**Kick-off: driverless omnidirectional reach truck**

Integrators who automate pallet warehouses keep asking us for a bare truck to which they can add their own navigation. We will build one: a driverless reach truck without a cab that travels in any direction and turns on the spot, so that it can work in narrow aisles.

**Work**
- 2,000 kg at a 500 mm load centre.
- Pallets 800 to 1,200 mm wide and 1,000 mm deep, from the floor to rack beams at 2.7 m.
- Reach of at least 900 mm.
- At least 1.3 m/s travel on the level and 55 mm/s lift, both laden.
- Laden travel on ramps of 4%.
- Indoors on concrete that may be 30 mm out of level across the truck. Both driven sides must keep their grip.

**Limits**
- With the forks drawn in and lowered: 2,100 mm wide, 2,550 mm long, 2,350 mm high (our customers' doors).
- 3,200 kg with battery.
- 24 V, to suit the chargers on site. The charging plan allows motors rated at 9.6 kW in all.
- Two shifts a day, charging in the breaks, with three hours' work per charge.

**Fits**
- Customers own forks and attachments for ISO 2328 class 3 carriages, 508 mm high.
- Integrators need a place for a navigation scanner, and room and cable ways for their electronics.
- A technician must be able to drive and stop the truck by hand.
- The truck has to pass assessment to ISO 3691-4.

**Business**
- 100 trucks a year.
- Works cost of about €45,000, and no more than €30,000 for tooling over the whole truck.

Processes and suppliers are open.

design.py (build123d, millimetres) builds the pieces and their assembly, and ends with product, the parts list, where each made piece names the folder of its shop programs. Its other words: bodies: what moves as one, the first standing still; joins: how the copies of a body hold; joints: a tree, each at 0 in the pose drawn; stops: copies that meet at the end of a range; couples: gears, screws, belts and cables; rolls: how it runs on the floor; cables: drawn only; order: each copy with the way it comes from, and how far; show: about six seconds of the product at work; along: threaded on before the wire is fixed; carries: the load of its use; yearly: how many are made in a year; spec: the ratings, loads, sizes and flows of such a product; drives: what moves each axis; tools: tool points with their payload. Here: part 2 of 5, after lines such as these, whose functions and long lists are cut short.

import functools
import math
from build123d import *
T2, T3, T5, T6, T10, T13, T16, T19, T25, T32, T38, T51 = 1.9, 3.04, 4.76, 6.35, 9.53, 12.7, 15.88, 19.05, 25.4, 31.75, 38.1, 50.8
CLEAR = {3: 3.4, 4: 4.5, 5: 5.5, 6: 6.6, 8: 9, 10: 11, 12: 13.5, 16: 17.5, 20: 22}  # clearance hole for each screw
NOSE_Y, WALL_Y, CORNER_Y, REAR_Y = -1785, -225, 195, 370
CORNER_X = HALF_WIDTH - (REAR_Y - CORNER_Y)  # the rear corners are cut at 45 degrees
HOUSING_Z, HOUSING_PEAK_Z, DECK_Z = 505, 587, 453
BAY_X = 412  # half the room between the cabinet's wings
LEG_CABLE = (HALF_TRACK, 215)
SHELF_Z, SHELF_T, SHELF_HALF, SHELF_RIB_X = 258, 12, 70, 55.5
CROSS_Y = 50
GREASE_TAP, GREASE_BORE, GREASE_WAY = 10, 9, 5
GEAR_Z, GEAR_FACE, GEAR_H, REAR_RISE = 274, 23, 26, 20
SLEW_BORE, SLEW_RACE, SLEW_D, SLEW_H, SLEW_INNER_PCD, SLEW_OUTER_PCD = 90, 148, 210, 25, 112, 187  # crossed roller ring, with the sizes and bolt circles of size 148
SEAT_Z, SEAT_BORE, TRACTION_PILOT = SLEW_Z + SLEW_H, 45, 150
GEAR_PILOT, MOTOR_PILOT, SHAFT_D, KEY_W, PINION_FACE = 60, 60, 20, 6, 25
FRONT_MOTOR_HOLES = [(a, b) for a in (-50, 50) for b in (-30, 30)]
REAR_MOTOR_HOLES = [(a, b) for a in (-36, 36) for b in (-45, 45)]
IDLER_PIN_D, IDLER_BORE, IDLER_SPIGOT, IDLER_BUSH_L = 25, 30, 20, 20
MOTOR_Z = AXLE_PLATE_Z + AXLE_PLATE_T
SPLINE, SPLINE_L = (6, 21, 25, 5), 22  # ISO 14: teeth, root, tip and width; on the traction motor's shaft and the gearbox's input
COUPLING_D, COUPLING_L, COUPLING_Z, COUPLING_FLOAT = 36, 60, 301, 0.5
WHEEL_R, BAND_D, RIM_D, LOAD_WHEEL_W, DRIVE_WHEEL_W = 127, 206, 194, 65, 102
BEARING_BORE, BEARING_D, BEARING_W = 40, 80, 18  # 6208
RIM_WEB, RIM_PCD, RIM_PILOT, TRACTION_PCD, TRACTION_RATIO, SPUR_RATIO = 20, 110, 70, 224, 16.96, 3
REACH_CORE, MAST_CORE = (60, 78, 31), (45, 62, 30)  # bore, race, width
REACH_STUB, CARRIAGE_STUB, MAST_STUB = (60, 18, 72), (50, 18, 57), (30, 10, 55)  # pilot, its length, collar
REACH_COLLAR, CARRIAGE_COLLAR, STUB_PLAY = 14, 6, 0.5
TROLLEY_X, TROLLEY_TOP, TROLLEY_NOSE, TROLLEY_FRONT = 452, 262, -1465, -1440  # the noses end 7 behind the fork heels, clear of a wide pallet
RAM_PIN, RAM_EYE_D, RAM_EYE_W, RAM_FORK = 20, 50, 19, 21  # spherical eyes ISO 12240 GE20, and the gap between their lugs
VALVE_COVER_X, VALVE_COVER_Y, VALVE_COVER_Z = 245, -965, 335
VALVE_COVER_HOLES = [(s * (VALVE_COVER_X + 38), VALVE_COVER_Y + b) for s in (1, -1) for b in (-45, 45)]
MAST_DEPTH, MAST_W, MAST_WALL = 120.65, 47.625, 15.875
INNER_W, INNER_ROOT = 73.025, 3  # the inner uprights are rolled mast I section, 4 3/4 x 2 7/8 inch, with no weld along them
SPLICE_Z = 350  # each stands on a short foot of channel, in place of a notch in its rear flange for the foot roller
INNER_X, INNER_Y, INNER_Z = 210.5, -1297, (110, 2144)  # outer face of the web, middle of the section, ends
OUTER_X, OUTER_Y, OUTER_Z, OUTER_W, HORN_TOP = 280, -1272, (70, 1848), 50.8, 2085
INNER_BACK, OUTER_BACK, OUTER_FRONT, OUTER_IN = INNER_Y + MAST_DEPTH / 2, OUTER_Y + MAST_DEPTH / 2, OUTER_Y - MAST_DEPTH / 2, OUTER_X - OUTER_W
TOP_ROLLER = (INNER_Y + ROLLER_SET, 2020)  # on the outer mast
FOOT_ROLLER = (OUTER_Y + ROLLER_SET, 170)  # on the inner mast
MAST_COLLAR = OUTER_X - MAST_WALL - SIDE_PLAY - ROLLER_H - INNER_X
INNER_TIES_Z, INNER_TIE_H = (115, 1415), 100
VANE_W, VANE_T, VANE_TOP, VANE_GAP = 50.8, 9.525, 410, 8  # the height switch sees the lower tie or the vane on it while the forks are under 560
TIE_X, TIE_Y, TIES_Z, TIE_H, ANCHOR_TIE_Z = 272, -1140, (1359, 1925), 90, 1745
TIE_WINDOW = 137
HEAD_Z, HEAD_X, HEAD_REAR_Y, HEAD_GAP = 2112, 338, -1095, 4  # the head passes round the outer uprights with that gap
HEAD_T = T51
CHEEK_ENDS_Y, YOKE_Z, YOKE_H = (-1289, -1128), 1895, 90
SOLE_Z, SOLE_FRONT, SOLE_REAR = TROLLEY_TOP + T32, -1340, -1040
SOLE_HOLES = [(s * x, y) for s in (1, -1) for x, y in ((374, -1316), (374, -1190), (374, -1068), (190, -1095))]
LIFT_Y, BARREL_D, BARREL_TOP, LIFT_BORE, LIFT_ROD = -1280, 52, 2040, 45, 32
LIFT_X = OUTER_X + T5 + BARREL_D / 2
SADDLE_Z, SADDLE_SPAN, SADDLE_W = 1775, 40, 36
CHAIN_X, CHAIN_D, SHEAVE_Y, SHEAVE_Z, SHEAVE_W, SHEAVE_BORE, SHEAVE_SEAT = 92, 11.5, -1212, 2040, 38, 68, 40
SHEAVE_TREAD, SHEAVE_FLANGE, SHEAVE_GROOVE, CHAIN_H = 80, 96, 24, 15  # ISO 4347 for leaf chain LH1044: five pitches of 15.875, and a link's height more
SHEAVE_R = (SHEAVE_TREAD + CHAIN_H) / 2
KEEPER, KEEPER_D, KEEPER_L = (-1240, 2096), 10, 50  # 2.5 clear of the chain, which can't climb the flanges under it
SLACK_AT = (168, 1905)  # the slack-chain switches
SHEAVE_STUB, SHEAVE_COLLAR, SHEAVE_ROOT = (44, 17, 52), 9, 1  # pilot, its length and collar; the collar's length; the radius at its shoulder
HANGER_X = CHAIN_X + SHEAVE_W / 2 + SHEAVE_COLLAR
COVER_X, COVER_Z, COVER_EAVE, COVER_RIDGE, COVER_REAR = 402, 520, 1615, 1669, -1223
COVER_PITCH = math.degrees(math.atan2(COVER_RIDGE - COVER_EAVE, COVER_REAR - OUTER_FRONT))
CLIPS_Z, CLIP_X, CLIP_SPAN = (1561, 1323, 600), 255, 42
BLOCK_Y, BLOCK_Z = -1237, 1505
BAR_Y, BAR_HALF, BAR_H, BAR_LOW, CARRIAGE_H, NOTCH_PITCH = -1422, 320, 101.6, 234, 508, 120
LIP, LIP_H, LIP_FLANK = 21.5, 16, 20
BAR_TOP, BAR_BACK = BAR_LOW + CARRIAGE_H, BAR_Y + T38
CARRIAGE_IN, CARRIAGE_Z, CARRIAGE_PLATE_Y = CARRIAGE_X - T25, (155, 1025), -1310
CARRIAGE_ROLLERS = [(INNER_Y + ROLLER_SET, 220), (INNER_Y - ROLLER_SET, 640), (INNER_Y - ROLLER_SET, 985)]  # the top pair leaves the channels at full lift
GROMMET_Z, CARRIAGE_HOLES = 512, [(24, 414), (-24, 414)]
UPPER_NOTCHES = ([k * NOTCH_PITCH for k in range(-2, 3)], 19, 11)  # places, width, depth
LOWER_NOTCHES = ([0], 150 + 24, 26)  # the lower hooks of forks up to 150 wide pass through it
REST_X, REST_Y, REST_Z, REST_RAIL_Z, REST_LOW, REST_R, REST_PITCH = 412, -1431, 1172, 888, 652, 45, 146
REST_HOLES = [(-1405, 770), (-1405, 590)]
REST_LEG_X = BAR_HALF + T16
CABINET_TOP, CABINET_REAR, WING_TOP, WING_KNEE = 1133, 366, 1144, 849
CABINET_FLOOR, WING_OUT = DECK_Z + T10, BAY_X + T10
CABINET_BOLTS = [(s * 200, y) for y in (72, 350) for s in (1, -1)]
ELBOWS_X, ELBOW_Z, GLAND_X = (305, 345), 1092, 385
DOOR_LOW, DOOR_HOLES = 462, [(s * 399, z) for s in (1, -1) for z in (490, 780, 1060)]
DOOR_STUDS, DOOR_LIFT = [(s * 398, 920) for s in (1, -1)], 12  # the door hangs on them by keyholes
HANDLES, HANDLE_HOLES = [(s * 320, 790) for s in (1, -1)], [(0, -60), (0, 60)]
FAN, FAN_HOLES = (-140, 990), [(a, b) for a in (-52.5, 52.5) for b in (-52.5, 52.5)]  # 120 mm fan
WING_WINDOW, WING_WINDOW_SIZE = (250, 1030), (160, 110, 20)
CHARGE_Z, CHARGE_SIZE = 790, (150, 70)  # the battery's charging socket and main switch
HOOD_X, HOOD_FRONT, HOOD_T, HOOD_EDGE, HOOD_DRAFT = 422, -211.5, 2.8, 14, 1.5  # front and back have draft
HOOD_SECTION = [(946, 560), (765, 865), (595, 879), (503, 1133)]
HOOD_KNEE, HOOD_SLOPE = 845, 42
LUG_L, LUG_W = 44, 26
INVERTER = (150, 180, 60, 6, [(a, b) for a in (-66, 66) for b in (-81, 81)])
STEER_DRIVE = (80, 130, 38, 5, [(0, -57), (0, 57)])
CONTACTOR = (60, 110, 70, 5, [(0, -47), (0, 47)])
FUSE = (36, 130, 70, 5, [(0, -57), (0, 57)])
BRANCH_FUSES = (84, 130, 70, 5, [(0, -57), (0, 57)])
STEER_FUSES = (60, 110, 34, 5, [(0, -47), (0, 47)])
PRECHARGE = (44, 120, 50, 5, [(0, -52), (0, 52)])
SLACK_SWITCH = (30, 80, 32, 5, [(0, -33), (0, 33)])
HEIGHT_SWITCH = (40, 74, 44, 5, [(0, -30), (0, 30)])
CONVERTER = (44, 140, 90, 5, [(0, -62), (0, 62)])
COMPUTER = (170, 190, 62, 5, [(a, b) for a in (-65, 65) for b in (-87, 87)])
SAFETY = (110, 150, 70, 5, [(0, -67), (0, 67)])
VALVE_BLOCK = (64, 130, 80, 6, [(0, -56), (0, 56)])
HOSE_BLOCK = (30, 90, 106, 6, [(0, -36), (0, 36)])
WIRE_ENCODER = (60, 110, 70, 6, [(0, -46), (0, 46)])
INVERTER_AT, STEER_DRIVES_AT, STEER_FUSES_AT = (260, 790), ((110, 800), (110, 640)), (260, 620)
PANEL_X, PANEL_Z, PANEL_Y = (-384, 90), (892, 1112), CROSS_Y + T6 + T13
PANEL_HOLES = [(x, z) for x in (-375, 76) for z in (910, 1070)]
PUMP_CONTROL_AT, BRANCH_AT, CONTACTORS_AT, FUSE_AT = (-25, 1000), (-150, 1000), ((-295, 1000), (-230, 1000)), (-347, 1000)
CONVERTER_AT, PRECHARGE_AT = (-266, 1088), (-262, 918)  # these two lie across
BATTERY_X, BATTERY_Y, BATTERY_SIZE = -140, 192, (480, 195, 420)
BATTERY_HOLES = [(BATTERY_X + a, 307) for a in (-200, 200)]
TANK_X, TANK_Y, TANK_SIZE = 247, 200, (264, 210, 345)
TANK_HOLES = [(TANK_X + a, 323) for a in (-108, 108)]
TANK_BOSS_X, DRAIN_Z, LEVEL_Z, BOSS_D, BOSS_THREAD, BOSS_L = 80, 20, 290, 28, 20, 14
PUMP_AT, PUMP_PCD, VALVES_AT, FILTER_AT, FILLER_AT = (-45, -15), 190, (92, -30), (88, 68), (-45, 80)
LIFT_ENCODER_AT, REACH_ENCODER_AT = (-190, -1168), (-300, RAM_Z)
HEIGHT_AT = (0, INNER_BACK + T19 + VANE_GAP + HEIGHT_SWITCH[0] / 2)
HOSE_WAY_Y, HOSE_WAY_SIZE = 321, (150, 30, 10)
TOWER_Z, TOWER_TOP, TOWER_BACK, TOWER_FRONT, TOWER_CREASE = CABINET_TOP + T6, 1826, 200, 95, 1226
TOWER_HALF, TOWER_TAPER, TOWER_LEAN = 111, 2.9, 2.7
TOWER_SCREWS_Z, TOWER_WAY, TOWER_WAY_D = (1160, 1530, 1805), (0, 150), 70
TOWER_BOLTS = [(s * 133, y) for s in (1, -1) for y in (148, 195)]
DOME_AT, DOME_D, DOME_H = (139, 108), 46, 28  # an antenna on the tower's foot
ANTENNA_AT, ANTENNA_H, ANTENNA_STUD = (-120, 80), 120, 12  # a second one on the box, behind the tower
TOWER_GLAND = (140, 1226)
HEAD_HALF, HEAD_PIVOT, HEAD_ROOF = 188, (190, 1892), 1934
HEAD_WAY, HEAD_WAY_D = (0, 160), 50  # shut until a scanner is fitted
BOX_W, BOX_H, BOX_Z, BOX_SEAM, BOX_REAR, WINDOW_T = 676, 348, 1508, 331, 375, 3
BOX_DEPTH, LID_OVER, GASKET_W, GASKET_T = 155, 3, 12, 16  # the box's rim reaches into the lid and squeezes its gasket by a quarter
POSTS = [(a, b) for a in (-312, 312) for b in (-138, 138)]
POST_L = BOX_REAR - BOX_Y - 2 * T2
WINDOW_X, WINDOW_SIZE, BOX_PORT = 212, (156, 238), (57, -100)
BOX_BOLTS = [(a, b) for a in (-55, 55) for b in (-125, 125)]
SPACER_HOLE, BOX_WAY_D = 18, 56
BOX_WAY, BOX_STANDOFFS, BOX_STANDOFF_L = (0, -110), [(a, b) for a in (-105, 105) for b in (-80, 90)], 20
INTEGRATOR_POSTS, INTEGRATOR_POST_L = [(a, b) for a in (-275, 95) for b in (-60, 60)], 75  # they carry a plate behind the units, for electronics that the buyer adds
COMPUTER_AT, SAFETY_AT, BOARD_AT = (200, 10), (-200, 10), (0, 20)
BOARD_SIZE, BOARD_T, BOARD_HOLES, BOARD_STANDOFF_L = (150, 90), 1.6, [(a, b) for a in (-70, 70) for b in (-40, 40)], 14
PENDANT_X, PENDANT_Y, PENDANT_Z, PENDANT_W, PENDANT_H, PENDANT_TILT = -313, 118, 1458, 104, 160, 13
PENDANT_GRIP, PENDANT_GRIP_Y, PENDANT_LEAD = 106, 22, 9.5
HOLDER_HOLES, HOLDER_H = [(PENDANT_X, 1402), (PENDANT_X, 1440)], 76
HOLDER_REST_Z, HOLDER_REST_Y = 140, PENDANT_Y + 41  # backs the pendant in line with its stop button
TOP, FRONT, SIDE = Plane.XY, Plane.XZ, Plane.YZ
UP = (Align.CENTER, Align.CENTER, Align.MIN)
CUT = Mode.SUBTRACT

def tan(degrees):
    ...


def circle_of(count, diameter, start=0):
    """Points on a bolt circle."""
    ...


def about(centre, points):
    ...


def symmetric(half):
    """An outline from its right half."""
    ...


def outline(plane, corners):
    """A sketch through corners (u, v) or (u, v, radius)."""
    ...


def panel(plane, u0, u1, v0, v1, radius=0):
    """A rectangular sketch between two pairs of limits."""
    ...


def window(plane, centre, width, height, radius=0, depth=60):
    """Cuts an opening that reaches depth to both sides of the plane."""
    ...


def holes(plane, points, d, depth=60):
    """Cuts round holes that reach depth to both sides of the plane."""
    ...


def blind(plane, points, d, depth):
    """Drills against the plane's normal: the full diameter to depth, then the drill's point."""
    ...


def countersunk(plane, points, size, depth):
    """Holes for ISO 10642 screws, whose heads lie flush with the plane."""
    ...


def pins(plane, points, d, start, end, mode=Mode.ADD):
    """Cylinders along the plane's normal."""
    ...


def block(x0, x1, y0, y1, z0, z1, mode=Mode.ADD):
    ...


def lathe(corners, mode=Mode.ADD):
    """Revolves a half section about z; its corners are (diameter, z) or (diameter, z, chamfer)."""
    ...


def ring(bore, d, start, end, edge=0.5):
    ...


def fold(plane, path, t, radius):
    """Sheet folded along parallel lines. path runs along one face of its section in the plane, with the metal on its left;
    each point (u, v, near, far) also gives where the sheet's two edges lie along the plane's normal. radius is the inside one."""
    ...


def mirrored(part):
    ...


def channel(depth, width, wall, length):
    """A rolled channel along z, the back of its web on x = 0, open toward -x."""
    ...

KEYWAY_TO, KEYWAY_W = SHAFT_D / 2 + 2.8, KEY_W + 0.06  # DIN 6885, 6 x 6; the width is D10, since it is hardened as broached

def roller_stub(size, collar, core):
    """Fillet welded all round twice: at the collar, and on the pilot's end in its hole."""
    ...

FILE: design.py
def make_mast_stub():
    return roller_stub(MAST_STUB, MAST_COLLAR, MAST_CORE)


def make_valve_cover():
    x, high = VALVE_COVER_X, VALVE_COVER_Z - TROLLEY_TOP
    section = [(x + 52, T5), (x, T5), (x, high), (-x, high), (-x, T5), (-x - 52, T5)]
    with BuildPart() as p:
        fold(FRONT, [(*c, -65, 65) for c in section], T5, 20)
        holes(TOP, about((0, -VALVE_COVER_Y), VALVE_COVER_HOLES), CLEAR[6], 8)
    return p.part


# ---------------------------------------------------------------- mast

def outer_upright(side):
    """The left one (side 1) also carries the cover's clips and the hose block."""
    low, high = OUTER_Z
    with BuildPart() as p:
        add(channel(MAST_DEPTH, OUTER_W, MAST_WALL, high - low))
        holes(SIDE, [(side * (LIFT_Y - OUTER_Y + SADDLE_SPAN), SADDLE_Z - low)], 6, MAST_WALL + 0.5)
        blind(SIDE, [(side * (LIFT_Y - OUTER_Y - SADDLE_SPAN), SADDLE_Z - low)], 6, 16)
        if side > 0:
            holes(SIDE, about((BLOCK_Y - OUTER_Y, BLOCK_Z - low), HOSE_BLOCK[4]), 6, MAST_WALL + 0.5)
            holes(FRONT.offset(MAST_DEPTH / 2), [(CLIP_X - OUTER_X, z - low) for z in CLIPS_Z], 6, MAST_WALL + 0.5)
    return p.part


def make_left_outer_upright():
    return outer_upright(1)


def make_right_outer_upright():
    return outer_upright(-1)


def mast_horn(roller_z):  # an angle, butt welded on in place of a notch in the upright's front flange
    """Carries a top roller; the top tie's cheek splices its joint. Its heel is the z axis."""
    with BuildPart() as p:
        extrude(outline(TOP, [(0, 0), (OUTER_W, 0), (OUTER_W, MAST_WALL), (MAST_WALL, MAST_WALL), (MAST_WALL, MAST_DEPTH), (0, MAST_DEPTH)]), HORN_TOP - OUTER_Z[1])
        holes(SIDE, [(OUTER_BACK - TOP_ROLLER[0], roller_z)], MAST_STUB[0] + STUB_PLAY)
    return p.part


def make_left_mast_horn():
    return mast_horn(TOP_ROLLER[1] - OUTER_Z[1])


def make_right_mast_horn():
    return mast_horn(HORN_TOP - TOP_ROLLER[1])


def make_inner_upright():
    """A plain length as rolled: the carriage's rollers run on one side of its web, the outer mast's top roller on the other."""
    tip, web, back, track = INNER_W / 2, MAST_WALL / 2, MAST_DEPTH / 2, MAST_DEPTH / 2 - MAST_WALL
    with BuildPart() as p:
        extrude(outline(TOP, symmetric([(tip, -back), (tip, -track), (web, -track, INNER_ROOT), (web, track, INNER_ROOT), (tip, track), (tip, back)])), INNER_Z[1] - SPLICE_Z)
    return p.part


def inner_foot(side):
    """Butt welded under an inner upright, and ground flush where the carriage's rollers pass; it carries the foot roller."""
    with BuildPart() as p:
        add(channel(MAST_DEPTH, MAST_W, MAST_WALL, SPLICE_Z - INNER_Z[0]))
        holes(SIDE, [(side * (FOOT_ROLLER[0] - INNER_Y), FOOT_ROLLER[1] - INNER_Z[0])], MAST_STUB[0] + STUB_PLAY)
    return p.part


def make_left_inner_foot():
    return inner_foot(1)


def make_right_inner_foot():
    return inner_foot(-1)


def make_mast_sole():
    with BuildPart() as p:
        extrude(outline(TOP, symmetric([(400, SOLE_REAR, 15), (400, SOLE_FRONT, 15), (OUTER_X, SOLE_FRONT), (OUTER_X, OUTER_BACK), (OUTER_IN, OUTER_BACK), (OUTER_IN, OUTER_BACK + 5)])), T32)
        holes(TOP, SOLE_HOLES, CLEAR[16])
        countersunk(Plane.YX, [(LIFT_Y, LIFT_X), (LIFT_Y, -LIFT_X)], 10, T32)
        holes(TOP, about(LIFT_ENCODER_AT, [(b, a) for a, b in WIRE_ENCODER[4]]), 6)
        holes(TOP, about(HEIGHT_AT, [(b, a) for a, b in HEIGHT_SWITCH[4]]), HEIGHT_SWITCH[3])
    return p.part


def make_barrel_pad():
    """The saddle clamp draws the lift cylinder against it."""
    with BuildPart() as p:
        extrude(panel(TOP, -18, 18, -SADDLE_W / 2, SADDLE_W / 2, 3), T5)
    return p.part


def make_mast_gusset():
    with BuildPart() as p:
        extrude(outline(SIDE, [(OUTER_BACK, SOLE_Z), (-1138, SOLE_Z), (-1138, SOLE_Z + 10), (-1165, 355), (-1180, 362, 10), (OUTER_BACK + 12, 500), (OUTER_BACK, 500)]), T19)
    return p.part


def make_middle_tie():
    with BuildPart() as p:
        extrude(panel(FRONT, -TIE_X, TIE_X, TIES_Z[0], TIES_Z[0] + TIE_H), -T19)
    return p.part


def make_top_tie():
    """Stands on the anchor tie with both legs, and stiffens it against the chains' pull."""
    foot, low = ANCHOR_TIE_Z + T38, TIES_Z[1]
    with BuildPart() as p:
        extrude(outline(FRONT, symmetric([(TIE_WINDOW, low, 8), (TIE_WINDOW, foot), (TIE_X - T19, foot), (TIE_X - T19, low + TIE_H)])), -T19)
        holes(FRONT, symmetric(about(SLACK_AT, SLACK_SWITCH[4])), SLACK_SWITCH[3])
    return p.part


def tie_cheek(rear, low, high):
    with BuildPart() as p:
        extrude(panel(SIDE, OUTER_BACK, rear, low, high), T19)
    return p.part


def make_top_tie_cheek():
    return tie_cheek(TIE_Y + 10, 1797, 2025)


def make_middle_tie_cheek():
    return tie_cheek(TIE_Y, TIES_Z[0], TIES_Z[0] + TIE_H)


def make_anchor_tie():
    with BuildPart() as p:
        extrude(outline(TOP, symmetric([(OUTER_X, -1120, 8), (OUTER_X, OUTER_BACK), (OUTER_IN, OUTER_BACK), (OUTER_IN, -1190)])), T38)
        holes(TOP, [(s * CHAIN_X, SHEAVE_Y + SHEAVE_R) for s in (1, -1)], CLEAR[16])
        holes(TOP, [LIFT_ENCODER_AT], 20)
    return p.part


def make_inner_tie():
    with BuildPart() as p:
        extrude(panel(FRONT, -INNER_X, INNER_X, 0, INNER_TIE_H), -T19)
    return p.part


def make_height_vane():
    """Stands on the lower tie, flush with its back."""
    with BuildPart() as p:
        block(-VANE_W / 2, VANE_W / 2, 0, VANE_T, 0, VANE_TOP - INNER_TIES_Z[0] - INNER_TIE_H)
    return p.part


def make_mast_head():
    """Joins the inner uprights, carries the sheaves and takes the push of both rods."""
    arm, inside, ear, slot, front = HANGER_X - 8, OUTER_IN - HEAD_GAP, OUTER_X + HEAD_GAP, OUTER_BACK + HEAD_GAP, LIFT_Y - 24
    with BuildPart() as p:
        extrude(outline(TOP, symmetric([(OUTER_X, HEAD_REAR_Y), (HEAD_X, CHEEK_ENDS_Y[1], 3), (HEAD_X, front, 3), (ear, front, 3), (ear, slot, 5), (inside, slot, 8), (inside, INNER_BACK),
                                        (arm, INNER_BACK, 3), (arm, HEAD_REAR_Y - 32, 15)])), HEAD_T)
        countersunk(TOP.offset(HEAD_T), [(LIFT_X, LIFT_Y), (-LIFT_X, LIFT_Y)], 10, HEAD_T)
    return p.part


def make_head_yoke():
    """Ties the inner uprights together under the sheaves, and leads the hangers' load into them."""
    leg, end, top = HANGER_X + T25, OUTER_IN - HEAD_GAP, YOKE_Z + YOKE_H
    with BuildPart() as p:
        extrude(outline(FRONT, symmetric([(end, YOKE_Z), (end, HEAD_Z), (leg, HEAD_Z), (leg, top, 15)])), -T25)
    return p.part


def make_carriage_stop():
    """Welded on the yoke; the chain lug meets it before the carriage's middle rollers can leave their channels."""
    with BuildPart() as p:
        extrude(panel(TOP, -40, 40, INNER_BACK - 40, INNER_BACK), T32)
    return p.part


def make_head_cheek():
    front, rear = CHEEK_ENDS_Y
    with BuildPart() as p:
        extrude(outline(SIDE, [(front, 2098), (-1187, 2066), (rear, 2066), (rear, HEAD_Z + HEAD_T), (front, HEAD_Z + HEAD_T)]), T10)
    return p.part


def make_sheave_hanger():
    front, half = KEEPER[0] - 14, 40
    with BuildPart() as p:
        extrude(outline(SIDE, [(SHEAVE_Y - half, SHEAVE_Z - half, 30), (SHEAVE_Y + half, SHEAVE_Z - half, 30), (-1150, HEAD_Z), (front, HEAD_Z, 8), (front, HEAD_Z - 30)]), T25)
        holes(SIDE, [(SHEAVE_Y, SHEAVE_Z)], SHEAVE_STUB[0] + STUB_PLAY)
        holes(SIDE, [KEEPER], 8)
    return p.part


SHEAVE_CLIP_Z, SHEAVE_CLIP_D = SHEAVE_COLLAR + SHEAVE_W, 37.5  # groove for DIN 471


def make_sheave_stub():
    """Fillet welded all round twice, like the rollers' stubs. The rated load bends it with 67 MPa at the rounded shoulder."""
    (pilot, sunk, collar), d, groove, top = SHEAVE_STUB, SHEAVE_SEAT + 0.015, SHEAVE_CLIP_Z + 2, SHEAVE_CLIP_Z + 7
    with BuildPart() as p:
        lathe([(0, -sunk), (pilot, -sunk, 1), (pilot, 0), (collar, 0), (collar, SHEAVE_COLLAR), (d, SHEAVE_COLLAR), (d, SHEAVE_CLIP_Z), (SHEAVE_CLIP_D, SHEAVE_CLIP_Z),
               (SHEAVE_CLIP_D, groove), (d, groove), (d, top, 1), (0, top)])
        fillet(p.edges().filter_by(GeomType.CIRCLE).filter_by_position(Axis.Z, SHEAVE_COLLAR, SHEAVE_COLLAR).sort_by(SortBy.RADIUS)[0], SHEAVE_ROOT)
    return p.part


def make_sheave():
    """The lip lies between its bearing and the hanger, and keeps it on."""
    half, bore, tread, flange, side = SHEAVE_W / 2, SHEAVE_BORE - 0.03, SHEAVE_TREAD, SHEAVE_FLANGE, SHEAVE_GROOVE / 2
    with BuildPart() as p:
        lathe([(bore, half, 0.5), (flange, half, 0.5), (flange, side), (tread, side), (tread, -side), (flange, -side), (flange, -half - 2, 0.5),
               (bore - 5, -half - 2), (bore - 5, -half), (bore, -half)])
    return p.part


def make_mast_cover():
    waist = -1252
    with BuildPart() as p:
        eave = lambda y: COVER_EAVE + (y - OUTER_FRONT) * tan(COVER_PITCH)
        fold(TOP, [(OUTER_X + 1, OUTER_FRONT, COVER_Z, COVER_EAVE), (COVER_X, OUTER_FRONT, COVER_Z, COVER_EAVE), (COVER_X, waist, COVER_Z, eave(waist)),
                   (COVER_X, waist, 1455, eave(waist)), (COVER_X, COVER_REAR, 1468, COVER_RIDGE)], T3, 4)
        holes(FRONT.offset(-OUTER_FRONT), [(CLIP_X + CLIP_SPAN, z) for z in CLIPS_Z], 8.7, 5)  # for self-clinching nuts
    return p.part


def make_mast_cover_cap():
    """Lies at the cover's pitch, and is cut out round the cylinder and its hose."""
    inner, length = COVER_X - T3, 116
    with BuildPart() as p:
        extrude(outline(TOP, [(OUTER_X + 1, 0), (inner, 0, 5), (inner, length), (LIFT_X + 32, length), (LIFT_X + 32, 19, 12), (OUTER_X + 1, 19)]), -T3)
    return p.part


def make_cover_clip():
    with BuildPart() as p:
        extrude(outline(FRONT, [(-18, -17, 4), (20, -17, 4), (26, -9), (CLIP_SPAN + 10, -9, 4), (CLIP_SPAN + 10, 9, 4), (26, 9), (20, 17, 4), (-18, 17, 4)]), T6)
        holes(FRONT, [(0, 0), (CLIP_SPAN, 0)], CLEAR[6])
    return p.part


# ---------------------------------------------------------------- carriage

def lip_at(depth):
    """How thick a fork bar's lip is, that far from its edge."""
    return LIP + depth * tan(LIP_FLANK)


def fork_bar(notches, width, depth):
    """The lip is up, the front face on y = 0."""
    with BuildPart() as p:
        block(-BAR_HALF, BAR_HALF, 0, T38, -BAR_H, 0)
        for x in notches:
            window(FRONT, (x, 0), width, 2 * depth)
        extrude(outline(SIDE, [(LIP, 0), (lip_at(LIP_H), -LIP_H), (T38, -LIP_H), (T38, 0)]), BAR_HALF, both=True, mode=CUT)
    return p.part


def make_upper_fork_bar():
    return fork_bar(*UPPER_NOTCHES)


def make_lower_fork_bar():
    return fork_bar(*LOWER_NOTCHES)


def make_carriage_end():
    with BuildPart() as p:
        extrude(panel(SIDE, BAR_Y, BAR_BACK, BAR_LOW, 793), T16)
        holes(SIDE, REST_HOLES, 12)
    return p.part


def make_carriage_cheek():
    low, high = CARRIAGE_Z
    with BuildPart() as p:
        extrude(outline(SIDE, [(BAR_BACK, low), (INNER_Y + 38, low, 20), (INNER_Y + 38, high, 20), (BAR_BACK, high)]), T25)
        holes(SIDE, CARRIAGE_ROLLERS, CARRIAGE_STUB[0] + STUB_PLAY)
    return p.part


def make_carriage_plate():
    with BuildPart() as p:
        extrude(panel(FRONT, -CARRIAGE_IN, CARRIAGE_IN, CARRIAGE_Z[0] + 10, 895), -T10)
        holes(FRONT, [(0, GROMMET_Z)], 32)  # prepared for a load sensor
        holes(FRONT, CARRIAGE_HOLES, 6)
    return p.part


def make_carriage_tie():
    with BuildPart() as p:
        extrude(panel(FRONT, -CARRIAGE_IN, CARRIAGE_IN, 901, 959), -T19)
    return p.part


def make_chain_lug():
    with BuildPart() as p:
        extrude(panel(TOP, -CARRIAGE_IN, CARRIAGE_IN, CARRIAGE_PLATE_Y + T10, INNER_BACK - 3), T32)
        holes(TOP, [(s * CHAIN_X, SHEAVE_Y - SHEAVE_R) for s in (1, -1)], CLEAR[16])
    return p.part


HOOP_T, HOOP_W, HOOP_END = 9.525, 38.1, REST_LEG_X + T10


def make_backrest_hoop():
    """Flat bar; REST_R is the radius of its outer face."""
    half = [(HOOP_END, REST_LOW), (REST_X, REST_LOW), (REST_X, REST_Z)]
    with BuildPart() as p:
        fold(FRONT, [(*c, -HOOP_W / 2, HOOP_W / 2) for c in symmetric(half)], HOOP_T, REST_R - HOOP_T)
    return p.part


def flat_bar(length):
    with BuildPart() as p:
        Box(HOOP_T, HOOP_W, length, align=UP)
    return p.part


def make_backrest_rail():
    return flat_bar(2 * (REST_X - HOOP_T))


def make_backrest_bar():
    return flat_bar(REST_Z - REST_RAIL_Z - 2 * HOOP_T)


def make_backrest_stay():
    return flat_bar(REST_X - HOOP_T - HOOP_END)


def make_backrest_leg():
    front = REST_Y - HOOP_W / 2
    with BuildPart() as p:
        extrude(outline(SIDE, [(-1432, 566, 6), (-1380, 566, 6), (-1380, 800), (front + HOOP_W, REST_RAIL_Z), (front, REST_RAIL_Z), (front, 640)]), T10)
        holes(SIDE, REST_HOLES, CLEAR[12])
    return p.part


# ---------------------------------------------------------------- cabinet and hoods

def make_wing():
    with BuildPart() as p:
        extrude(outline(SIDE, [(WALL_Y + 3, DECK_Z), (CABINET_REAR, DECK_Z), (CABINET_REAR, WING_TOP), (CROSS_Y + 2, WING_TOP, 10), (WALL_Y + 3, WING_KNEE, 10)]), T10)
        window(SIDE, WING_WINDOW, *WING_WINDOW_SIZE)
        holes(SIDE, about(INVERTER_AT, INVERTER[4]), INVERTER[3])
        holes(SIDE, [h for at in STEER_DRIVES_AT for h in about(at, STEER_DRIVE[4])], STEER_DRIVE[3])
        holes(SIDE, about(STEER_FUSES_AT, STEER_FUSES[4]), STEER_FUSES[3])
    return p.part


def make_cabinet_shell():
    section = [(CABINET_REAR, 1085), (CABINET_REAR, CABINET_TOP), (CROSS_Y, CABINET_TOP), (CROSS_Y, DECK_Z)]
    front, top = FRONT.offset(-CROSS_Y), TOP.offset(CABINET_TOP)
    with BuildPart() as p:
        fold(SIDE, [(*c, -BAY_X, BAY_X) for c in section], T6, 8)
        for x, _ in CABINET_BOLTS[:2]:
            window(front, (x, 502), 92, 48, 10, 10)  # a spanner reaches the front bolts
        holes(front, [(x, ELBOW_Z) for x in ELBOWS_X], 16.5, 10)
        holes(front, [(GLAND_X, ELBOW_Z)], 12, 10)
        holes(top, [TOWER_WAY], TOWER_WAY_D, 10)
        holes(top, TOWER_BOLTS, CLEAR[8], 10)
        holes(top, [DOME_AT], CLEAR[ANTENNA_STUD], 10)
    return p.part


def make_tower_pad():
    """Welded under the cabinet's top; the tower's bolts go into it."""
    (_, front), (_, rear) = TOWER_BOLTS[:2]
    with BuildPart() as p:
        extrude(panel(TOP, -16, 16, front - 20, rear + 20, 4), T10)
        holes(TOP, [(0, front), (0, rear)], 8)
    return p.part


def make_cabinet_floor():
    with BuildPart() as p:
        extrude(panel(TOP, -BAY_X, BAY_X, CROSS_Y + T6, CABINET_REAR), T10)
        holes(TOP, CABINET_BOLTS[:2], CLEAR[10])
        countersunk(TOP.offset(T10), CABINET_BOLTS[2:], 10, T10)  # battery and tank slide out over these
        holes(TOP, [*BATTERY_HOLES, *TANK_HOLES], CLEAR[8])
        window(TOP, (TANK_X, HOSE_WAY_Y), *HOSE_WAY_SIZE)
    return p.part


def make_door_post():
    with BuildPart() as p:
        extrude(panel(FRONT, BAY_X - 26, BAY_X, CABINET_FLOOR, 1085), -T6)
        holes(FRONT, [*DOOR_HOLES[:3], DOOR_STUDS[0]], 6)
    return p.part


def make_door():
    with BuildPart() as p:
        extrude(panel(FRONT, 1 - BAY_X, BAY_X - 1, DOOR_LOW, 1115, 6), -T3)
        holes(FRONT, [*DOOR_HOLES, *(h for at in HANDLES for h in about(at, HANDLE_HOLES))], CLEAR[6])
        for x, z in DOOR_STUDS:
            holes(FRONT, [(x, z)], 8.4)
            window(FRONT, (x, z - DOOR_LIFT / 2), 8.4, DOOR_LIFT)
            holes(FRONT, [(x, z - DOOR_LIFT)], 15)
        holes(FRONT, [(TANK_X - TANK_BOSS_X, CABINET_FLOOR + T6 + LEVEL_Z)], 30)  # the oil level is read through it
        holes(FRONT, about(FAN, FAN_HOLES), CLEAR[4])
        window(FRONT, (BATTERY_X, CHARGE_Z), CHARGE_SIZE[0] + 8, CHARGE_SIZE[1] + 8, 10)
        for row in range(-3, 4):
            window(FRONT, (FAN[0], FAN[1] + 14 * row), 84, 8, 3)
            window(FRONT, (TANK_X, 560 + 14 * row), 200, 8, 3)
    return p.part


def make_panel_rail():
    with BuildPart() as p:
        extrude(panel(FRONT, -14, 14, *PANEL_Z), -T13)
        holes(FRONT, [(0, z) for _, z in PANEL_HOLES[:2]], 6)
    return p.part

PANEL_UNITS = [(PUMP_CONTROL_AT, INVERTER, 0), *((at, CONTACTOR, 0) for at in CONTACTORS_AT), (FUSE_AT, FUSE, 0), (BRANCH_AT, BRANCH_FUSES, 0),
               (CONVERTER_AT, CONVERTER, 90), (PRECHARGE_AT, PRECHARGE, 90)]  # place, unit, turn


def make_controller_plate():
    with BuildPart() as p:
        extrude(panel(FRONT, *PANEL_X, *PANEL_Z, 5), -T6)
        holes(FRONT, PANEL_HOLES, CLEAR[6])
        for at, unit, turn in PANEL_UNITS:
            holes(FRONT.shift_origin((at[0], 0, at[1])).rotated((0, turn, 0)), unit[4], unit[3])
    return p.part


def make_tank_base():
    w, d = TANK_SIZE[0] / 2 + 4, TANK_SIZE[1] / 2 + 4
    ears = symmetric([(w, -d), (w, 137, 5), (86, 137, 5), (86, d)])
    with BuildPart() as p:
        extrude(outline(TOP, ears), T6)
        holes(TOP, about((-TANK_X, -TANK_Y), TANK_HOLES), CLEAR[8])
    return p.part


def make_tank_wall():  # front and one side
    w, d, h = TANK_SIZE[0] / 2, TANK_SIZE[1] / 2, TANK_SIZE[2]
    with BuildPart() as p:
        fold(TOP, [(-w, -d, 0, h), (w, -d, 0, h), (w, d - T3, 0, h)], T3, 4)
    return p.part


def make_tank_rear_wall():
    """Back and the other side, with the holes for drain and sight glass."""
    with BuildPart() as p:
        add(make_tank_wall())
        holes(FRONT.offset(TANK_SIZE[1] / 2), [(TANK_BOSS_X, z) for z in (DRAIN_Z, LEVEL_Z)], BOSS_THREAD + 4.4, 5)
    return p.part


def make_tank_lid():
    w, d = TANK_SIZE[0] / 2 + 4, TANK_SIZE[1] / 2 + 4
    with BuildPart() as p:
        extrude(panel(TOP, -w, w, -d, d, 5), T10)
        holes(TOP, [PUMP_AT], 126)
        holes(TOP, about(PUMP_AT, circle_of(4, PUMP_PCD, 45)), 8)
        holes(TOP, about(VALVES_AT, VALVE_BLOCK[4]), VALVE_BLOCK[3])
        holes(TOP, [FILTER_AT, FILLER_AT], 24)
    return p.part


def hood_places(side):
    """Where the hood's screws sit on its outer face: front, slope and back. Each z points out of the hood."""
    front = Pos(side * HOOD_X, HOOD_FRONT, 0) * Rot(0, 0, side * HOOD_DRAFT)
    back = Pos(side * HOOD_X, CABINET_REAR, 0) * Rot(0, 0, -side * HOOD_DRAFT)
    places = [front * Pos(0, 0, 781) * Rot(90, 0, 0), front * Pos(0, 0, HOOD_KNEE) * Rot(90 - HOOD_SLOPE, 0, 0) * Pos(0, 165, 0), back * Pos(0, 0, 900) * Rot(-90, 0, 0)]
    lug_end = [Pos(-side * LUG_L / 2, b, -HOOD_T - c) for b in (-LUG_W / 2, LUG_W / 2) for c in (0, T6)]
    to_wing = lambda place: WING_OUT - min(side * (place * corner).position.X for corner in lug_end)
    return [place * Pos(side * to_wing(place) / math.cos(math.radians(HOOD_DRAFT)), 0, 0) for place in places]


@functools.cache
def hood_form(inset):
    """The hood's outer shape, or the room inside it; both run on past the edges to which it is trimmed."""
    start, low, crown = HOOD_X - 40, HOUSING_Z - 70, HOOD_SECTION[-1]
    front = Plane(origin=(HOOD_X, HOOD_FRONT, 0), x_dir=(-tan(HOOD_DRAFT), 1, 0), z_dir=(1, tan(HOOD_DRAFT), 0))
    flank = HOOD_SECTION[0][0]
    corner = (flank, CORNER_Y - 4)
    plan = [(start, -400), (flank + 60, -400), (flank + 60, corner[1] - 60), (CORNER_X + 5, CABINET_REAR - (CORNER_X + 5 - HOOD_X) * tan(HOOD_DRAFT)), (start, CABINET_REAR + 40 * tan(HOOD_DRAFT))]
    with BuildPart() as p:
        extrude(outline(FRONT, [(start, low), (flank, low + 30), *HOOD_SECTION, (start, crown[1] + 6)]), 500, both=True)
        extrude(outline(front, [(0, low - 50), (800, low - 50), (800, 1300), ((1300 - HOOD_KNEE) * tan(HOOD_SLOPE), 1300), (0, HOOD_KNEE)]), 700, both=True, mode=Mode.INTERSECT)
        extrude(outline(TOP, plan), 1300, mode=Mode.INTERSECT)
        fillet([e for e in p.edges() if e.center().X > start + 5 and e.center().Z > low + 40], HOOD_EDGE)
        if inset:
            offset(amount=-inset)
    return p.part


@functools.cache
def make_left_hood():
    with BuildPart() as p:
        add(hood_form(0))
        add(hood_form(HOOD_T), mode=CUT)
        block(HOOD_X, 1000, -400, 500, HOUSING_Z + 0.5, 1200, Mode.INTERSECT)
        with Locations(*hood_places(1)):
            Cylinder(CLEAR[6] / 2, 12, mode=CUT)
    return p.part


def make_right_hood():
    return mirrored(make_left_hood())


def make_lug():
    """Welded behind the hoods and the tower's cover; its outer face is z = 0"""
    with BuildPart() as p:
        extrude(panel(TOP, -LUG_L / 2, LUG_L / 2, -LUG_W / 2, LUG_W / 2), -T6)
        holes(TOP, [(0, 0)], 6)
    return p.part


# ---------------------------------------------------------------- tower and control box

def tower_half(z):
    return TOWER_HALF - (z - TOWER_Z) * tan(TOWER_TAPER)


def tower_front(z):
    return TOWER_FRONT + max(z - TOWER_CREASE, 0) * tan(TOWER_LEAN)


def tower_screw(side, z):
    """A cover screw's place on the cover's inner face; its z points forward."""
    lean = TOWER_LEAN if z > TOWER_CREASE else 0
    return Pos(side * (tower_half(z) - T5 - LUG_L / 2 - 0.1), tower_front(z), z) * Rot(90 - lean, 0, 0) * Rot(0, 0, side * TOWER_TAPER)


def make_tower_foot():
    with BuildPart() as p:
        extrude(outline(TOP, symmetric([(162, 82, 10), (162, 135), (150, 212, 10)])), T6)
        holes(TOP, TOWER_BOLTS, CLEAR[8])
        holes(TOP, [DOME_AT], CLEAR[ANTENNA_STUD])
        holes(TOP, [TOWER_WAY], TOWER_WAY_D)
    return p.part


def make_tower_back():
    with BuildPart() as p:
        extrude(outline(FRONT, symmetric([(tower_half(z), z) for z in (TOWER_Z, TOWER_TOP)])), -T6)
        holes(FRONT, about((0, BOX_Z), BOX_BOLTS), 6)
        holes(FRONT, about((0, BOX_Z), [BOX_WAY]), BOX_WAY_D)
    return p.part


def tower_side(side):
    """Upright, from its foot; the right one takes the gland of the pendant's lead."""
    height, back = (TOWER_TOP - TOWER_Z) / math.cos(math.radians(TOWER_TAPER)), TOWER_BACK - T6
    with BuildPart() as p:
        extrude(outline(SIDE, [(TOWER_FRONT, 0.3), (back, 0.3), (back, height), (tower_front(TOWER_TOP), height), (TOWER_FRONT, TOWER_CREASE - TOWER_Z)]), -side * T5)
        if side < 0:
            holes(SIDE, [(TOWER_GLAND[0], TOWER_GLAND[1] - TOWER_Z)], 16)
    return p.part


def make_left_tower_side():
    return tower_side(1)


def make_right_tower_side():
    return tower_side(-1)


def make_tower_cover():
    with BuildPart() as p:
        fold(SIDE, [(tower_front(z), z, -tower_half(z), tower_half(z)) for z in (TOWER_Z + 1, TOWER_CREASE, TOWER_TOP - 1)], T2, 10)
        with Locations(*(tower_screw(s, z) for s in (1, -1) for z in TOWER_SCREWS_Z)):
            Cylinder(CLEAR[6] / 2, 10, mode=CUT)
    return p.part


def make_head_base():
    with BuildPart() as p:
        extrude(panel(TOP, -HEAD_HALF, HEAD_HALF, 42, 284), T5)
        holes(TOP, [HEAD_WAY], HEAD_WAY_D)
    return p.part


def make_head_side():
    with BuildPart() as p:
        extrude(outline(SIDE, [(39, TOWER_TOP, 8), (284, TOWER_TOP, 4), (284, 1944, 4), (200, 1940, 60), (39, 1892, 25)]), T6)
        holes(SIDE, [HEAD_PIVOT], CLEAR[6])
    return p.part


def make_head_cover():
    """Takes a navigation scanner on its roof."""
    section = [(280, TOWER_TOP + T5), (280, HEAD_ROOF), (160, HEAD_ROOF), (62, 1900), (62, TOWER_TOP + T5)]
    with BuildPart() as p:
        fold(SIDE, [(*c, 0.2 - HEAD_HALF, HEAD_HALF - 0.2) for c in section], T3, 4)
        holes(FRONT.offset(-62), [(-119, 1860)], 22, 5)
        window(TOP.offset(HEAD_ROOF), (0, 218), 110, 60, 15, 5)
    return p.part


def make_head_lug():
    with BuildPart() as p:
        extrude(panel(TOP, -LUG_W / 2, LUG_W / 2, -LUG_W / 2, HEAD_ROOF - T3 - HEAD_PIVOT[1]), -T6)
        holes(TOP, [(0, 0)], 6)
    return p.part


def tray(depth, over=0):
    """A pan with its bottom on y = 0 and four flanges toward +y; they lap at the corners, which are welded shut and ground."""
    w, h, corner = BOX_W / 2 + over, BOX_H / 2 + over, 2 + T2 + 1
    for plane, half, span, flange in ((TOP, w, h - corner, h - T2 - 0.2), (Plane.ZY, h, w - corner, w)):
        side = [(half, 0, -span, span), (half, corner, -span, span), (half, corner, -flange, flange), (half, depth, -flange, flange)]
        fold(plane, [*((-c[0], *c[1:]) for c in reversed(side)), *side], T2, 2)


BOX_SCREWS = [*POSTS, *BOX_BOLTS, *about((0, -BOX_Z), HOLDER_HOLES)]


def box_front_holes(d=CLEAR[6]):
    """What bezel, window and box have in common."""
    holes(FRONT, BOX_SCREWS, d, 5)
    holes(FRONT, [BOX_WAY], BOX_WAY_D, 5)


def make_control_box():
    with BuildPart() as p:
        tray(BOX_DEPTH)
        box_front_holes()
        for s in (1, -1):
            window(FRONT, (s * WINDOW_X, 0), *WINDOW_SIZE, 18, 5)
        holes(FRONT, BOX_STANDOFFS, 7.1, 5)
        holes(SIDE.offset(BOX_W / 2), [BOX_PORT], 40, 5)  # a cable way for sensors that the buyer adds
        holes(TOP.offset(BOX_H / 2), [ANTENNA_AT], CLEAR[ANTENNA_STUD], 5)
    return p.part


def make_box_lid():
    with BuildPart() as p:
        tray(BOX_REAR - BOX_SEAM, LID_OVER)
        holes(FRONT, POSTS, CLEAR[6], 5)
    return p.part


def make_box_bezel():
    with BuildPart() as p:
        extrude(panel(FRONT, -330, 330, -160, 160, 18), -T3)
        box_front_holes()
        for s in (1, -1):
            window(FRONT, (s * WINDOW_X, 0), *WINDOW_SIZE, 18)
    return p.part


def make_box_window():
    """Smoked sheet. The screws clamp on steel spacers that lie in its holes."""
    with BuildPart() as p:
        extrude(panel(FRONT, -332, 332, -162, 162, 20), -WINDOW_T)
        box_front_holes(SPACER_HOLE)
    return p.part


def tapped_post(length):
    with BuildPart() as p:
        lathe([(0, 0), (12.7, 0, 0.5), (12.7, length, 0.5), (0, length)])
        blind(TOP.offset(length), [(0, 0)], 6, 16)
        blind(Plane.YX, [(0, 0)], 6, 16)
    return p.part


def make_box_post():
    return tapped_post(POST_L)


def make_integrator_post():
    return tapped_post(INTEGRATOR_POST_L)


def make_box_plate():
    with BuildPart() as p:
        extrude(outline(FRONT, symmetric([(40, -70), (70, -98), (295, -98, 5), (295, 112, 5)])), -T6)
        holes(FRONT, BOX_STANDOFFS, CLEAR[5])
        holes(FRONT, [*about(COMPUTER_AT, COMPUTER[4]), *about(SAFETY_AT, SAFETY[4])], 5)
        holes(FRONT, about(BOARD_AT, BOARD_HOLES), 4.2)
        holes(FRONT, INTEGRATOR_POSTS, CLEAR[6])
    return p.part


def make_integrator_plate():
    """Left plain; the buyer takes it out and drills it to suit."""
    with BuildPart() as p:
        extrude(panel(FRONT, -290, 110, -90, 90, 5), -T5)
        holes(FRONT, INTEGRATOR_POSTS, CLEAR[6])
    return p.part


def make_interface_board():
    w, h = BOARD_SIZE
    with BuildPart() as p:
        Box(w, h, BOARD_T, align=UP)
        holes(TOP, BOARD_HOLES, 3.2)
    return p.part


def make_pendant_holder():
    """Its back lies on y = 0. The pendant stands on the two cheeks behind their noses, and its grip hangs in the tongue's notch, so that it can only be lifted out.
    The fork at the top backs and flanks it, so that it stays put when its stop button is struck."""
    low, front, grip = -HOLDER_H, PENDANT_Y - TOWER_BACK - 1, PENDANT_Y + PENDANT_GRIP_Y - TOWER_BACK
    half, rest = PENDANT_W / 2 + 0.5, HOLDER_REST_Y - TOWER_BACK
    cheek = [(42, front - 12, -14, 12), (42, front - 4, -14, 12), (42, front, -15, 0), (42, -50, -20, 0), (42, -20, low + 8, 0), (42, 0, low + 8, 0)]
    with BuildPart() as p:
        fold(TOP, symmetric(cheek), T3, 3)
        fold(SIDE, [(grip, low, -32, 32), (0, low, -32, 32), (0, low + 20, -32, 32)], T3, 3)
        window(TOP.offset(low), (0, grip), 39, 31, 4, 5)
        fold(SIDE, [(0, -10, -20, 20), (0, HOLDER_REST_Z + T3, -20, 20), (-12, HOLDER_REST_Z + T3, -20, 20)], T3, 3)
        extrude(outline(TOP.offset(HOLDER_REST_Z), symmetric([(20, -12), (half + 9, rest + 8, 6), (half + 9, rest - 22, 3), (half + 1, rest - 22, 3), (half, rest)])), T3)
        holes(FRONT, about((-PENDANT_X, -PENDANT_Z), HOLDER_HOLES), CLEAR[6], 5)
    return p.part


# ---------------------------------------------------------------- bought: fasteners

SOCKET_HEAD = {3: 5.5, 4: 7, 5: 8.5, 6: 10, 8: 13, 10: 16, 12: 18}
BUTTON_HEAD, LOCKNUT_H = {4: (7.6, 2.2), 6: (10.5, 3.3)}, {4: 5, 6: 7}
HEXAGON = {4: (7, 2.8, 3.2), 6: (10, 4, 5.2), 8: (13, 5.3, 6.8), 10: (16, 6.4, 8.4), 12: (18, 7.5, 10.8), 16: (24, 10, 14.8), 20: (30, 12.5, 18)}  # across flats, head, nut


def hexagon(flats, start, end, mode=Mode.ADD):
    with BuildSketch(TOP.offset(start)) as sketch:
        RegularPolygon(flats / 2, 6, major_radius=False)
    extrude(sketch.sketch, end - start, mode=mode)


@functools.cache
def screw(standard, d, length):
    shank = [(0, -length), (d, -length, 0.6)]
    with BuildPart() as p:
        if standard == "ISO4762":
            lathe([*shank, (d, 0), (SOCKET_HEAD[d], 0), (SOCKET_HEAD[d], d, d / 10), (0, d)])
            hexagon(0.8 * d, 0.5 * d, d, CUT)
        elif standard == "ISO7380":
            head, high = BUTTON_HEAD[d]
            lathe([*shank, (d, 0), (head, 0), (head, 0.15 * high), (0.9 * head, 0.4 * high), (0.44 * head, high), (0, high)])
            hexagon(0.6 * d, 0.35 * high, high, CUT)
        elif standard == "ISO10642":
            lathe([*shank, (d, -0.62 * d), (2.24 * d, 0), (0, 0)])
            hexagon(0.62 * d, -0.44 * d, 0, CUT)
        else:
            lathe([*shank, (d, 0), (0, 0)])
            hexagon(HEXAGON[d][0], 0, HEXAGON[d][1])
    return p.part


@functools.cache
def nut(d):
    with BuildPart() as p:
        hexagon(HEXAGON[d][0], 0, HEXAGON[d][2])
        holes(TOP, [(0, 0)], d)
    return p.part


def locknut(d):
    """ISO 10511, with a nylon insert."""
    flats, metal, high = HEXAGON[d][0], HEXAGON[d][2], LOCKNUT_H[d]
    with BuildPart() as p:
        add(nut(d))
        lathe([(d, metal), (0.94 * flats, metal), (0.8 * flats, high), (d, high)])
    return p.part


def thin_nut(d, high):
    with BuildPart() as p:
        hexagon(HEXAGON[d][0], 0, high)
        holes(TOP, [(0, 0)], d)
    return p.part


def shoulder_screw(d, length, shoulder, grip, head, high):
    """z = 0 is the face on which its shoulder seats."""
    with BuildPart() as p:
        lathe([(0, -length), (d, -length, 0.6), (d, 0), (shoulder, 0), (shoulder, grip), (head, grip), (head, grip + high, 0.6), (0, grip + high)])
        hexagon(shoulder / 2, grip + high / 2, grip + high, CUT)
    return p.part


def dowel(d, length):
    with BuildPart() as p:
        lathe([(0, 0), (d, 0, d / 10), (d, length, d / 10), (0, length)])
    return p.part


RAM_GRIP = RAM_FORK + 2 * T16 + 0.5


def make_ram_pin():
    """With a groove for DIN 471."""
    d = RAM_PIN - 0.05
    with BuildPart() as p:
        lathe([(0, -RAM_GRIP - 6), (d, -RAM_GRIP - 6, 1.5), (d, -RAM_GRIP - 1.3), (19, -RAM_GRIP - 1.3), (19, -RAM_GRIP), (d, -RAM_GRIP), (d, 0), (30, 0), (30, 5, 1), (0, 5)])
    return p.part


def make_door_handle():
    (_, low), (_, high) = HANDLE_HOLES
    with BuildPart() as p:
        extrude(outline(SIDE, [(low - 8, 0), (low + 8, 0), (low + 8, 28, 8), (high - 8, 28, 8), (high - 8, 0), (high + 8, 0), (high + 8, 40, 16), (low - 8, 40, 16)]), 9, both=True)
        pins(TOP, HANDLE_HOLES, 6, 0, 12, CUT)
    return p.part


def make_lid_gasket():
    w, h = (size / 2 + LID_OVER - T2 for size in (BOX_W, BOX_H))
    with BuildPart() as p:
        extrude(panel(TOP, -w, w, -h, h), GASKET_T)
        chamfer(p.edges().group_by(Axis.Z)[0], 1.5)
        window(TOP, (0, 0), 2 * (w - GASKET_W), 2 * (h - GASKET_W))
    return p.part


def make_clinch_nut():
    with BuildPart() as p:
        lathe([(6, -0.9), (8.7, -0.9), (8.7, 0), (11, 0), (11, 4), (6, 4)])
    return p.part


def make_grease_nipple():
    with BuildPart() as p:
        lathe([(2, -5.5), (GREASE_TAP, -5.5, 0.5), (GREASE_TAP, 0), (5, 0), (5, 7), (6.5, 8), (6.5, 10.5, 1.5), (2, 10.5)])
        hexagon(11, 0, 3)
        holes(TOP, [(0, 0)], 2)
    return p.part


def edge_guard(width, height, radius, grip):
    """Rubber that lines an opening from z = 0 to -grip, with a lip on each face."""
    shape = lambda z, grow: panel(TOP.offset(z), -width / 2 - grow, width / 2 + grow, -height / 2 - grow, height / 2 + grow, radius + grow)
    with BuildPart() as p:
        extrude(shape(0, 0), -grip)
        extrude(shape(0, 3), 2)
        extrude(shape(-grip, 3), -2)
        extrude(shape(2, -2), -grip - 4, mode=CUT)
    return p.part


def grommet(d, grip):
    with BuildPart() as p:
        lathe([(d - 4, -grip - 2), (d + 6, -grip - 2), (d + 6, -grip), (d, -grip), (d, 0), (d + 6, 0), (d + 6, 2), (d - 4, 2)])
    return p.part


@functools.cache
def tube(bore, d, start, end):
    """Washers, clips, bushes, standoffs and bearing rings."""
    with BuildPart() as p:
        lathe([(bore, start), (d, start), (d, end), (bore, end)])
    return p.part


def circlip(groove, d, start, end):
    with BuildPart() as p:
        add(tube(groove, d, start, end))
        block(0, d, -1.5, 1.5, start, end, CUT)
    return p.part


def make_idler_bush():
    with BuildPart() as p:
        ring(IDLER_PIN_D + 0.04, IDLER_BORE + 0.05, 0, IDLER_BUSH_L, 0.7)
    return p.part


def make_axle_nut():
    with BuildPart() as p:
        lathe([(BEARING_BORE, 0), (58, 0), (58, 6), (52, 9), (BEARING_BORE, 9)])
        with PolarLocations(29, 4, 45):
            Box(5, 6, 20, mode=CUT)
    return p.part


def plug(d, head, length):
    with BuildPart() as p:
        lathe([(0, 0), (d - 5, 0), (d - 5, -length), (d, -length, 0.5), (d, 0), (head, 0), (head, 2.5, 1.5), (0, 2.5)])
    return p.part


def gland(d, bore, flats, cap, high):
    with BuildPart() as p:
        lathe([(bore, -8), (d, -8), (d, 5.5), (cap, 5.5), (cap, high - 6), (d, high), (bore, high)])
        hexagon(flats, 0, 3.5)
        holes(TOP, [(0, 0)], bore)
    return p.part


# ---------------------------------------------------------------- bought: running gear

def wheel_bearing_ring(bore, d):
    with BuildPart() as p:
        ring(bore, d, 0, BEARING_W, 1)
    return p.part


def make_sheave_race():
    """The inner ring of a sheave's bearing; its corners clear the stub's radius."""
    with BuildPart() as p:
        ring(SHEAVE_SEAT, 54, -SHEAVE_W / 2, SHEAVE_W / 2, SHEAVE_ROOT + 0.2)
    return p.part


def make_slew_outer():
    with BuildPart() as p:
        ring(SLEW_RACE + 0.4, SLEW_D, 0, SLEW_H, 1)
        holes(TOP, circle_of(8, SLEW_OUTER_PCD, 22.5), 8)
    return p.part


SLEW_SINK = 8.5


def make_slew_inner():
    with BuildPart() as p:
        ring(SLEW_BORE, SLEW_RACE, 0, SLEW_H, 1)
        with Locations(*(Pos(*c, SLEW_H) for c in circle_of(6, SLEW_INNER_PCD))):
            CounterBoreHole(CLEAR[8] / 2, 7, SLEW_SINK, SLEW_H)
    return p.part


def tyre(width):
    half = width / 2
    with BuildPart() as p:
        revolve(outline(FRONT, [(BAND_D / 2, -half), (WHEEL_R, 2 - half, 7), (WHEEL_R, half - 2, 7), (BAND_D / 2, half)]), Axis.Z)
    return p.part


def tyre_band(width):
    """The steel band on which the tread is cast."""
    return tube(RIM_D, BAND_D, -width / 2, width / 2)


def gearmotor_shaft(shoulder):
    """z = 0 is the gearmotor's mounting face; the pinion sits on the shoulder."""
    end = shoulder + PINION_FACE - 1
    with BuildPart() as p:
        lathe([(0, -40), (28, -40), (28, shoulder), (SHAFT_D, shoulder), (SHAFT_D, end, 0.5), (0, end)])
        block(0, KEYWAY_TO - 0.3, -KEY_W / 2 + 0.02, KEY_W / 2 - 0.02, shoulder + 2, end - 2)
        blind(TOP.offset(end), [(0, 0)], 8, 19)
    return p.part


FRONT_SHOULDER = GEAR_Z - 1 - SHELF_Z
REAR_SHOULDER = MOTOR_Z - (GEAR_Z + REAR_RISE - 1 + PINION_FACE)
FRONT_MOTOR_END, REAR_MOTOR_END, MOTOR_FLANGE = 275, 232, 10


def make_front_gearmotor():
    """Right-angle gearbox, motor and absolute encoder, lying along +y."""
    with BuildPart() as p:
        extrude(panel(TOP, -60, 60, -42, 42, 8), -MOTOR_FLANGE)
        extrude(panel(TOP, -39, 39, -42, 42, 8), -86)
        pins(TOP, [(0, 0)], MOTOR_PILOT, 0, 12)
        for d, start, end in ((66, 40, 100), (80, 100, 245), (52, 245, FRONT_MOTOR_END)):
            pins(Plane.ZX, [(LEG_CABLE[1] - SHELF_Z, 0)], d, start, end)
        holes(TOP, FRONT_MOTOR_HOLES, CLEAR[8], MOTOR_FLANGE)
        pins(TOP, [(0, 0)], 28.2, -40.1, 12, CUT)
    return p.part


def make_rear_gearmotor():
    """Planetary gearbox, motor and absolute encoder, in line."""
    with BuildPart() as p:
        extrude(panel(TOP, -45, 45, -54, 54, 8), -MOTOR_FLANGE)
        lathe([(0, -REAR_MOTOR_END), (52, -REAR_MOTOR_END, 2), (52, -208), (84, -208, 4), (84, -95), (78, -95), (78, 0), (MOTOR_PILOT, 0), (MOTOR_PILOT, 52, 1), (0, 52)])
        holes(TOP, REAR_MOTOR_HOLES, CLEAR[8], MOTOR_FLANGE)
        pins(TOP, [(0, 0)], 28.2, -40.1, 52, CUT)
    return p.part


TRACTION_FLANGE, TRACTION_H, BRAKE_H, GEARBOX_TOP = 14, 315, 48, GEAR_Z + REAR_RISE


def make_traction_motor():
    """Stator with its flange, tie rods, ribbed end shield and terminal block."""
    with BuildPart() as p:
        lathe([(26, -6), (TRACTION_PILOT, -6, 1), (TRACTION_PILOT, 0), (184, 0), (184, TRACTION_FLANGE), (164, TRACTION_FLANGE), (164, 262), (184, 262), (184, TRACTION_H, 4),
               (26, TRACTION_H), (26, 282), (101, 282), (101, 28), (26, 28)])
        with Locations(Pos(0, 0, TRACTION_FLANGE / 2)), PolarLocations(TRACTION_PCD / 2 - 6, 4, 45):
            Box(40, 28, TRACTION_FLANGE)
        holes(TOP, circle_of(4, TRACTION_PCD, 45), CLEAR[10], TRACTION_FLANGE)
        pins(TOP, circle_of(4, 175, 20), 6, TRACTION_FLANGE, 262)
        with Locations(Pos(0, 0, 288)), PolarLocations(92, 11, -135, 270, endpoint=True):
            Box(12, 12, 32, mode=CUT)
        block(-125, -85, -35, 35, 272, 308)
    return p.part


def splines(start, end, play=0, mode=Mode.ADD):
    """A splined shaft, or with play its bore; the flanks have half that play."""
    count, root, tip, width = SPLINE
    with BuildSketch(TOP.offset(start)) as sketch:
        with PolarLocations(0, count // 2, angular_range=180):
            Rectangle(2 * tip, width + play)
        Circle(tip / 2 + play, mode=Mode.INTERSECT)
        Circle(root / 2 + play)
    extrude(sketch.sketch, end - start, mode=mode)


def make_traction_rotor():
    collar = COUPLING_Z + COUPLING_L + COUPLING_FLOAT - MOTOR_Z
    with BuildPart() as p:
        lathe([(0, collar), (34, collar), (34, -7), (25.8, -7), (25.8, 28.2), (100, 28.2), (100, 281.8), (25.8, 281.8), (25.8, TRACTION_H + 30), (0, TRACTION_H + 30)])
        splines(collar - SPLINE_L, collar)
    return p.part


def make_traction_coupling():
    """Floats between two collars on the crowned splines of motor and gearbox."""
    with BuildPart() as p:
        lathe([(0, 0), (COUPLING_D, 0, 1), (COUPLING_D, COUPLING_L, 1), (0, COUPLING_L)])
        splines(0, COUPLING_L, 0.2, CUT)
    return p.part


def make_traction_brake():
    """Spring-applied brake with the speed encoder in its middle."""
    with BuildPart() as p:
        lathe([(26, 0), (140, 0), (140, 8), (126, 8), (126, 14), (140, 14), (140, BRAKE_H, 2), (56, BRAKE_H), (56, BRAKE_H + 14, 2), (0, BRAKE_H + 14), (0, 31), (26, 31)])
    return p.part


SPUR_X, SPUR_Z, SPUR_PINION_D, SPUR_WHEEL_D, CROWN_X, CROWN_D, BEVEL_Z = -78, (263, 276), 39, 116, (-104, -90.5), 136, 183
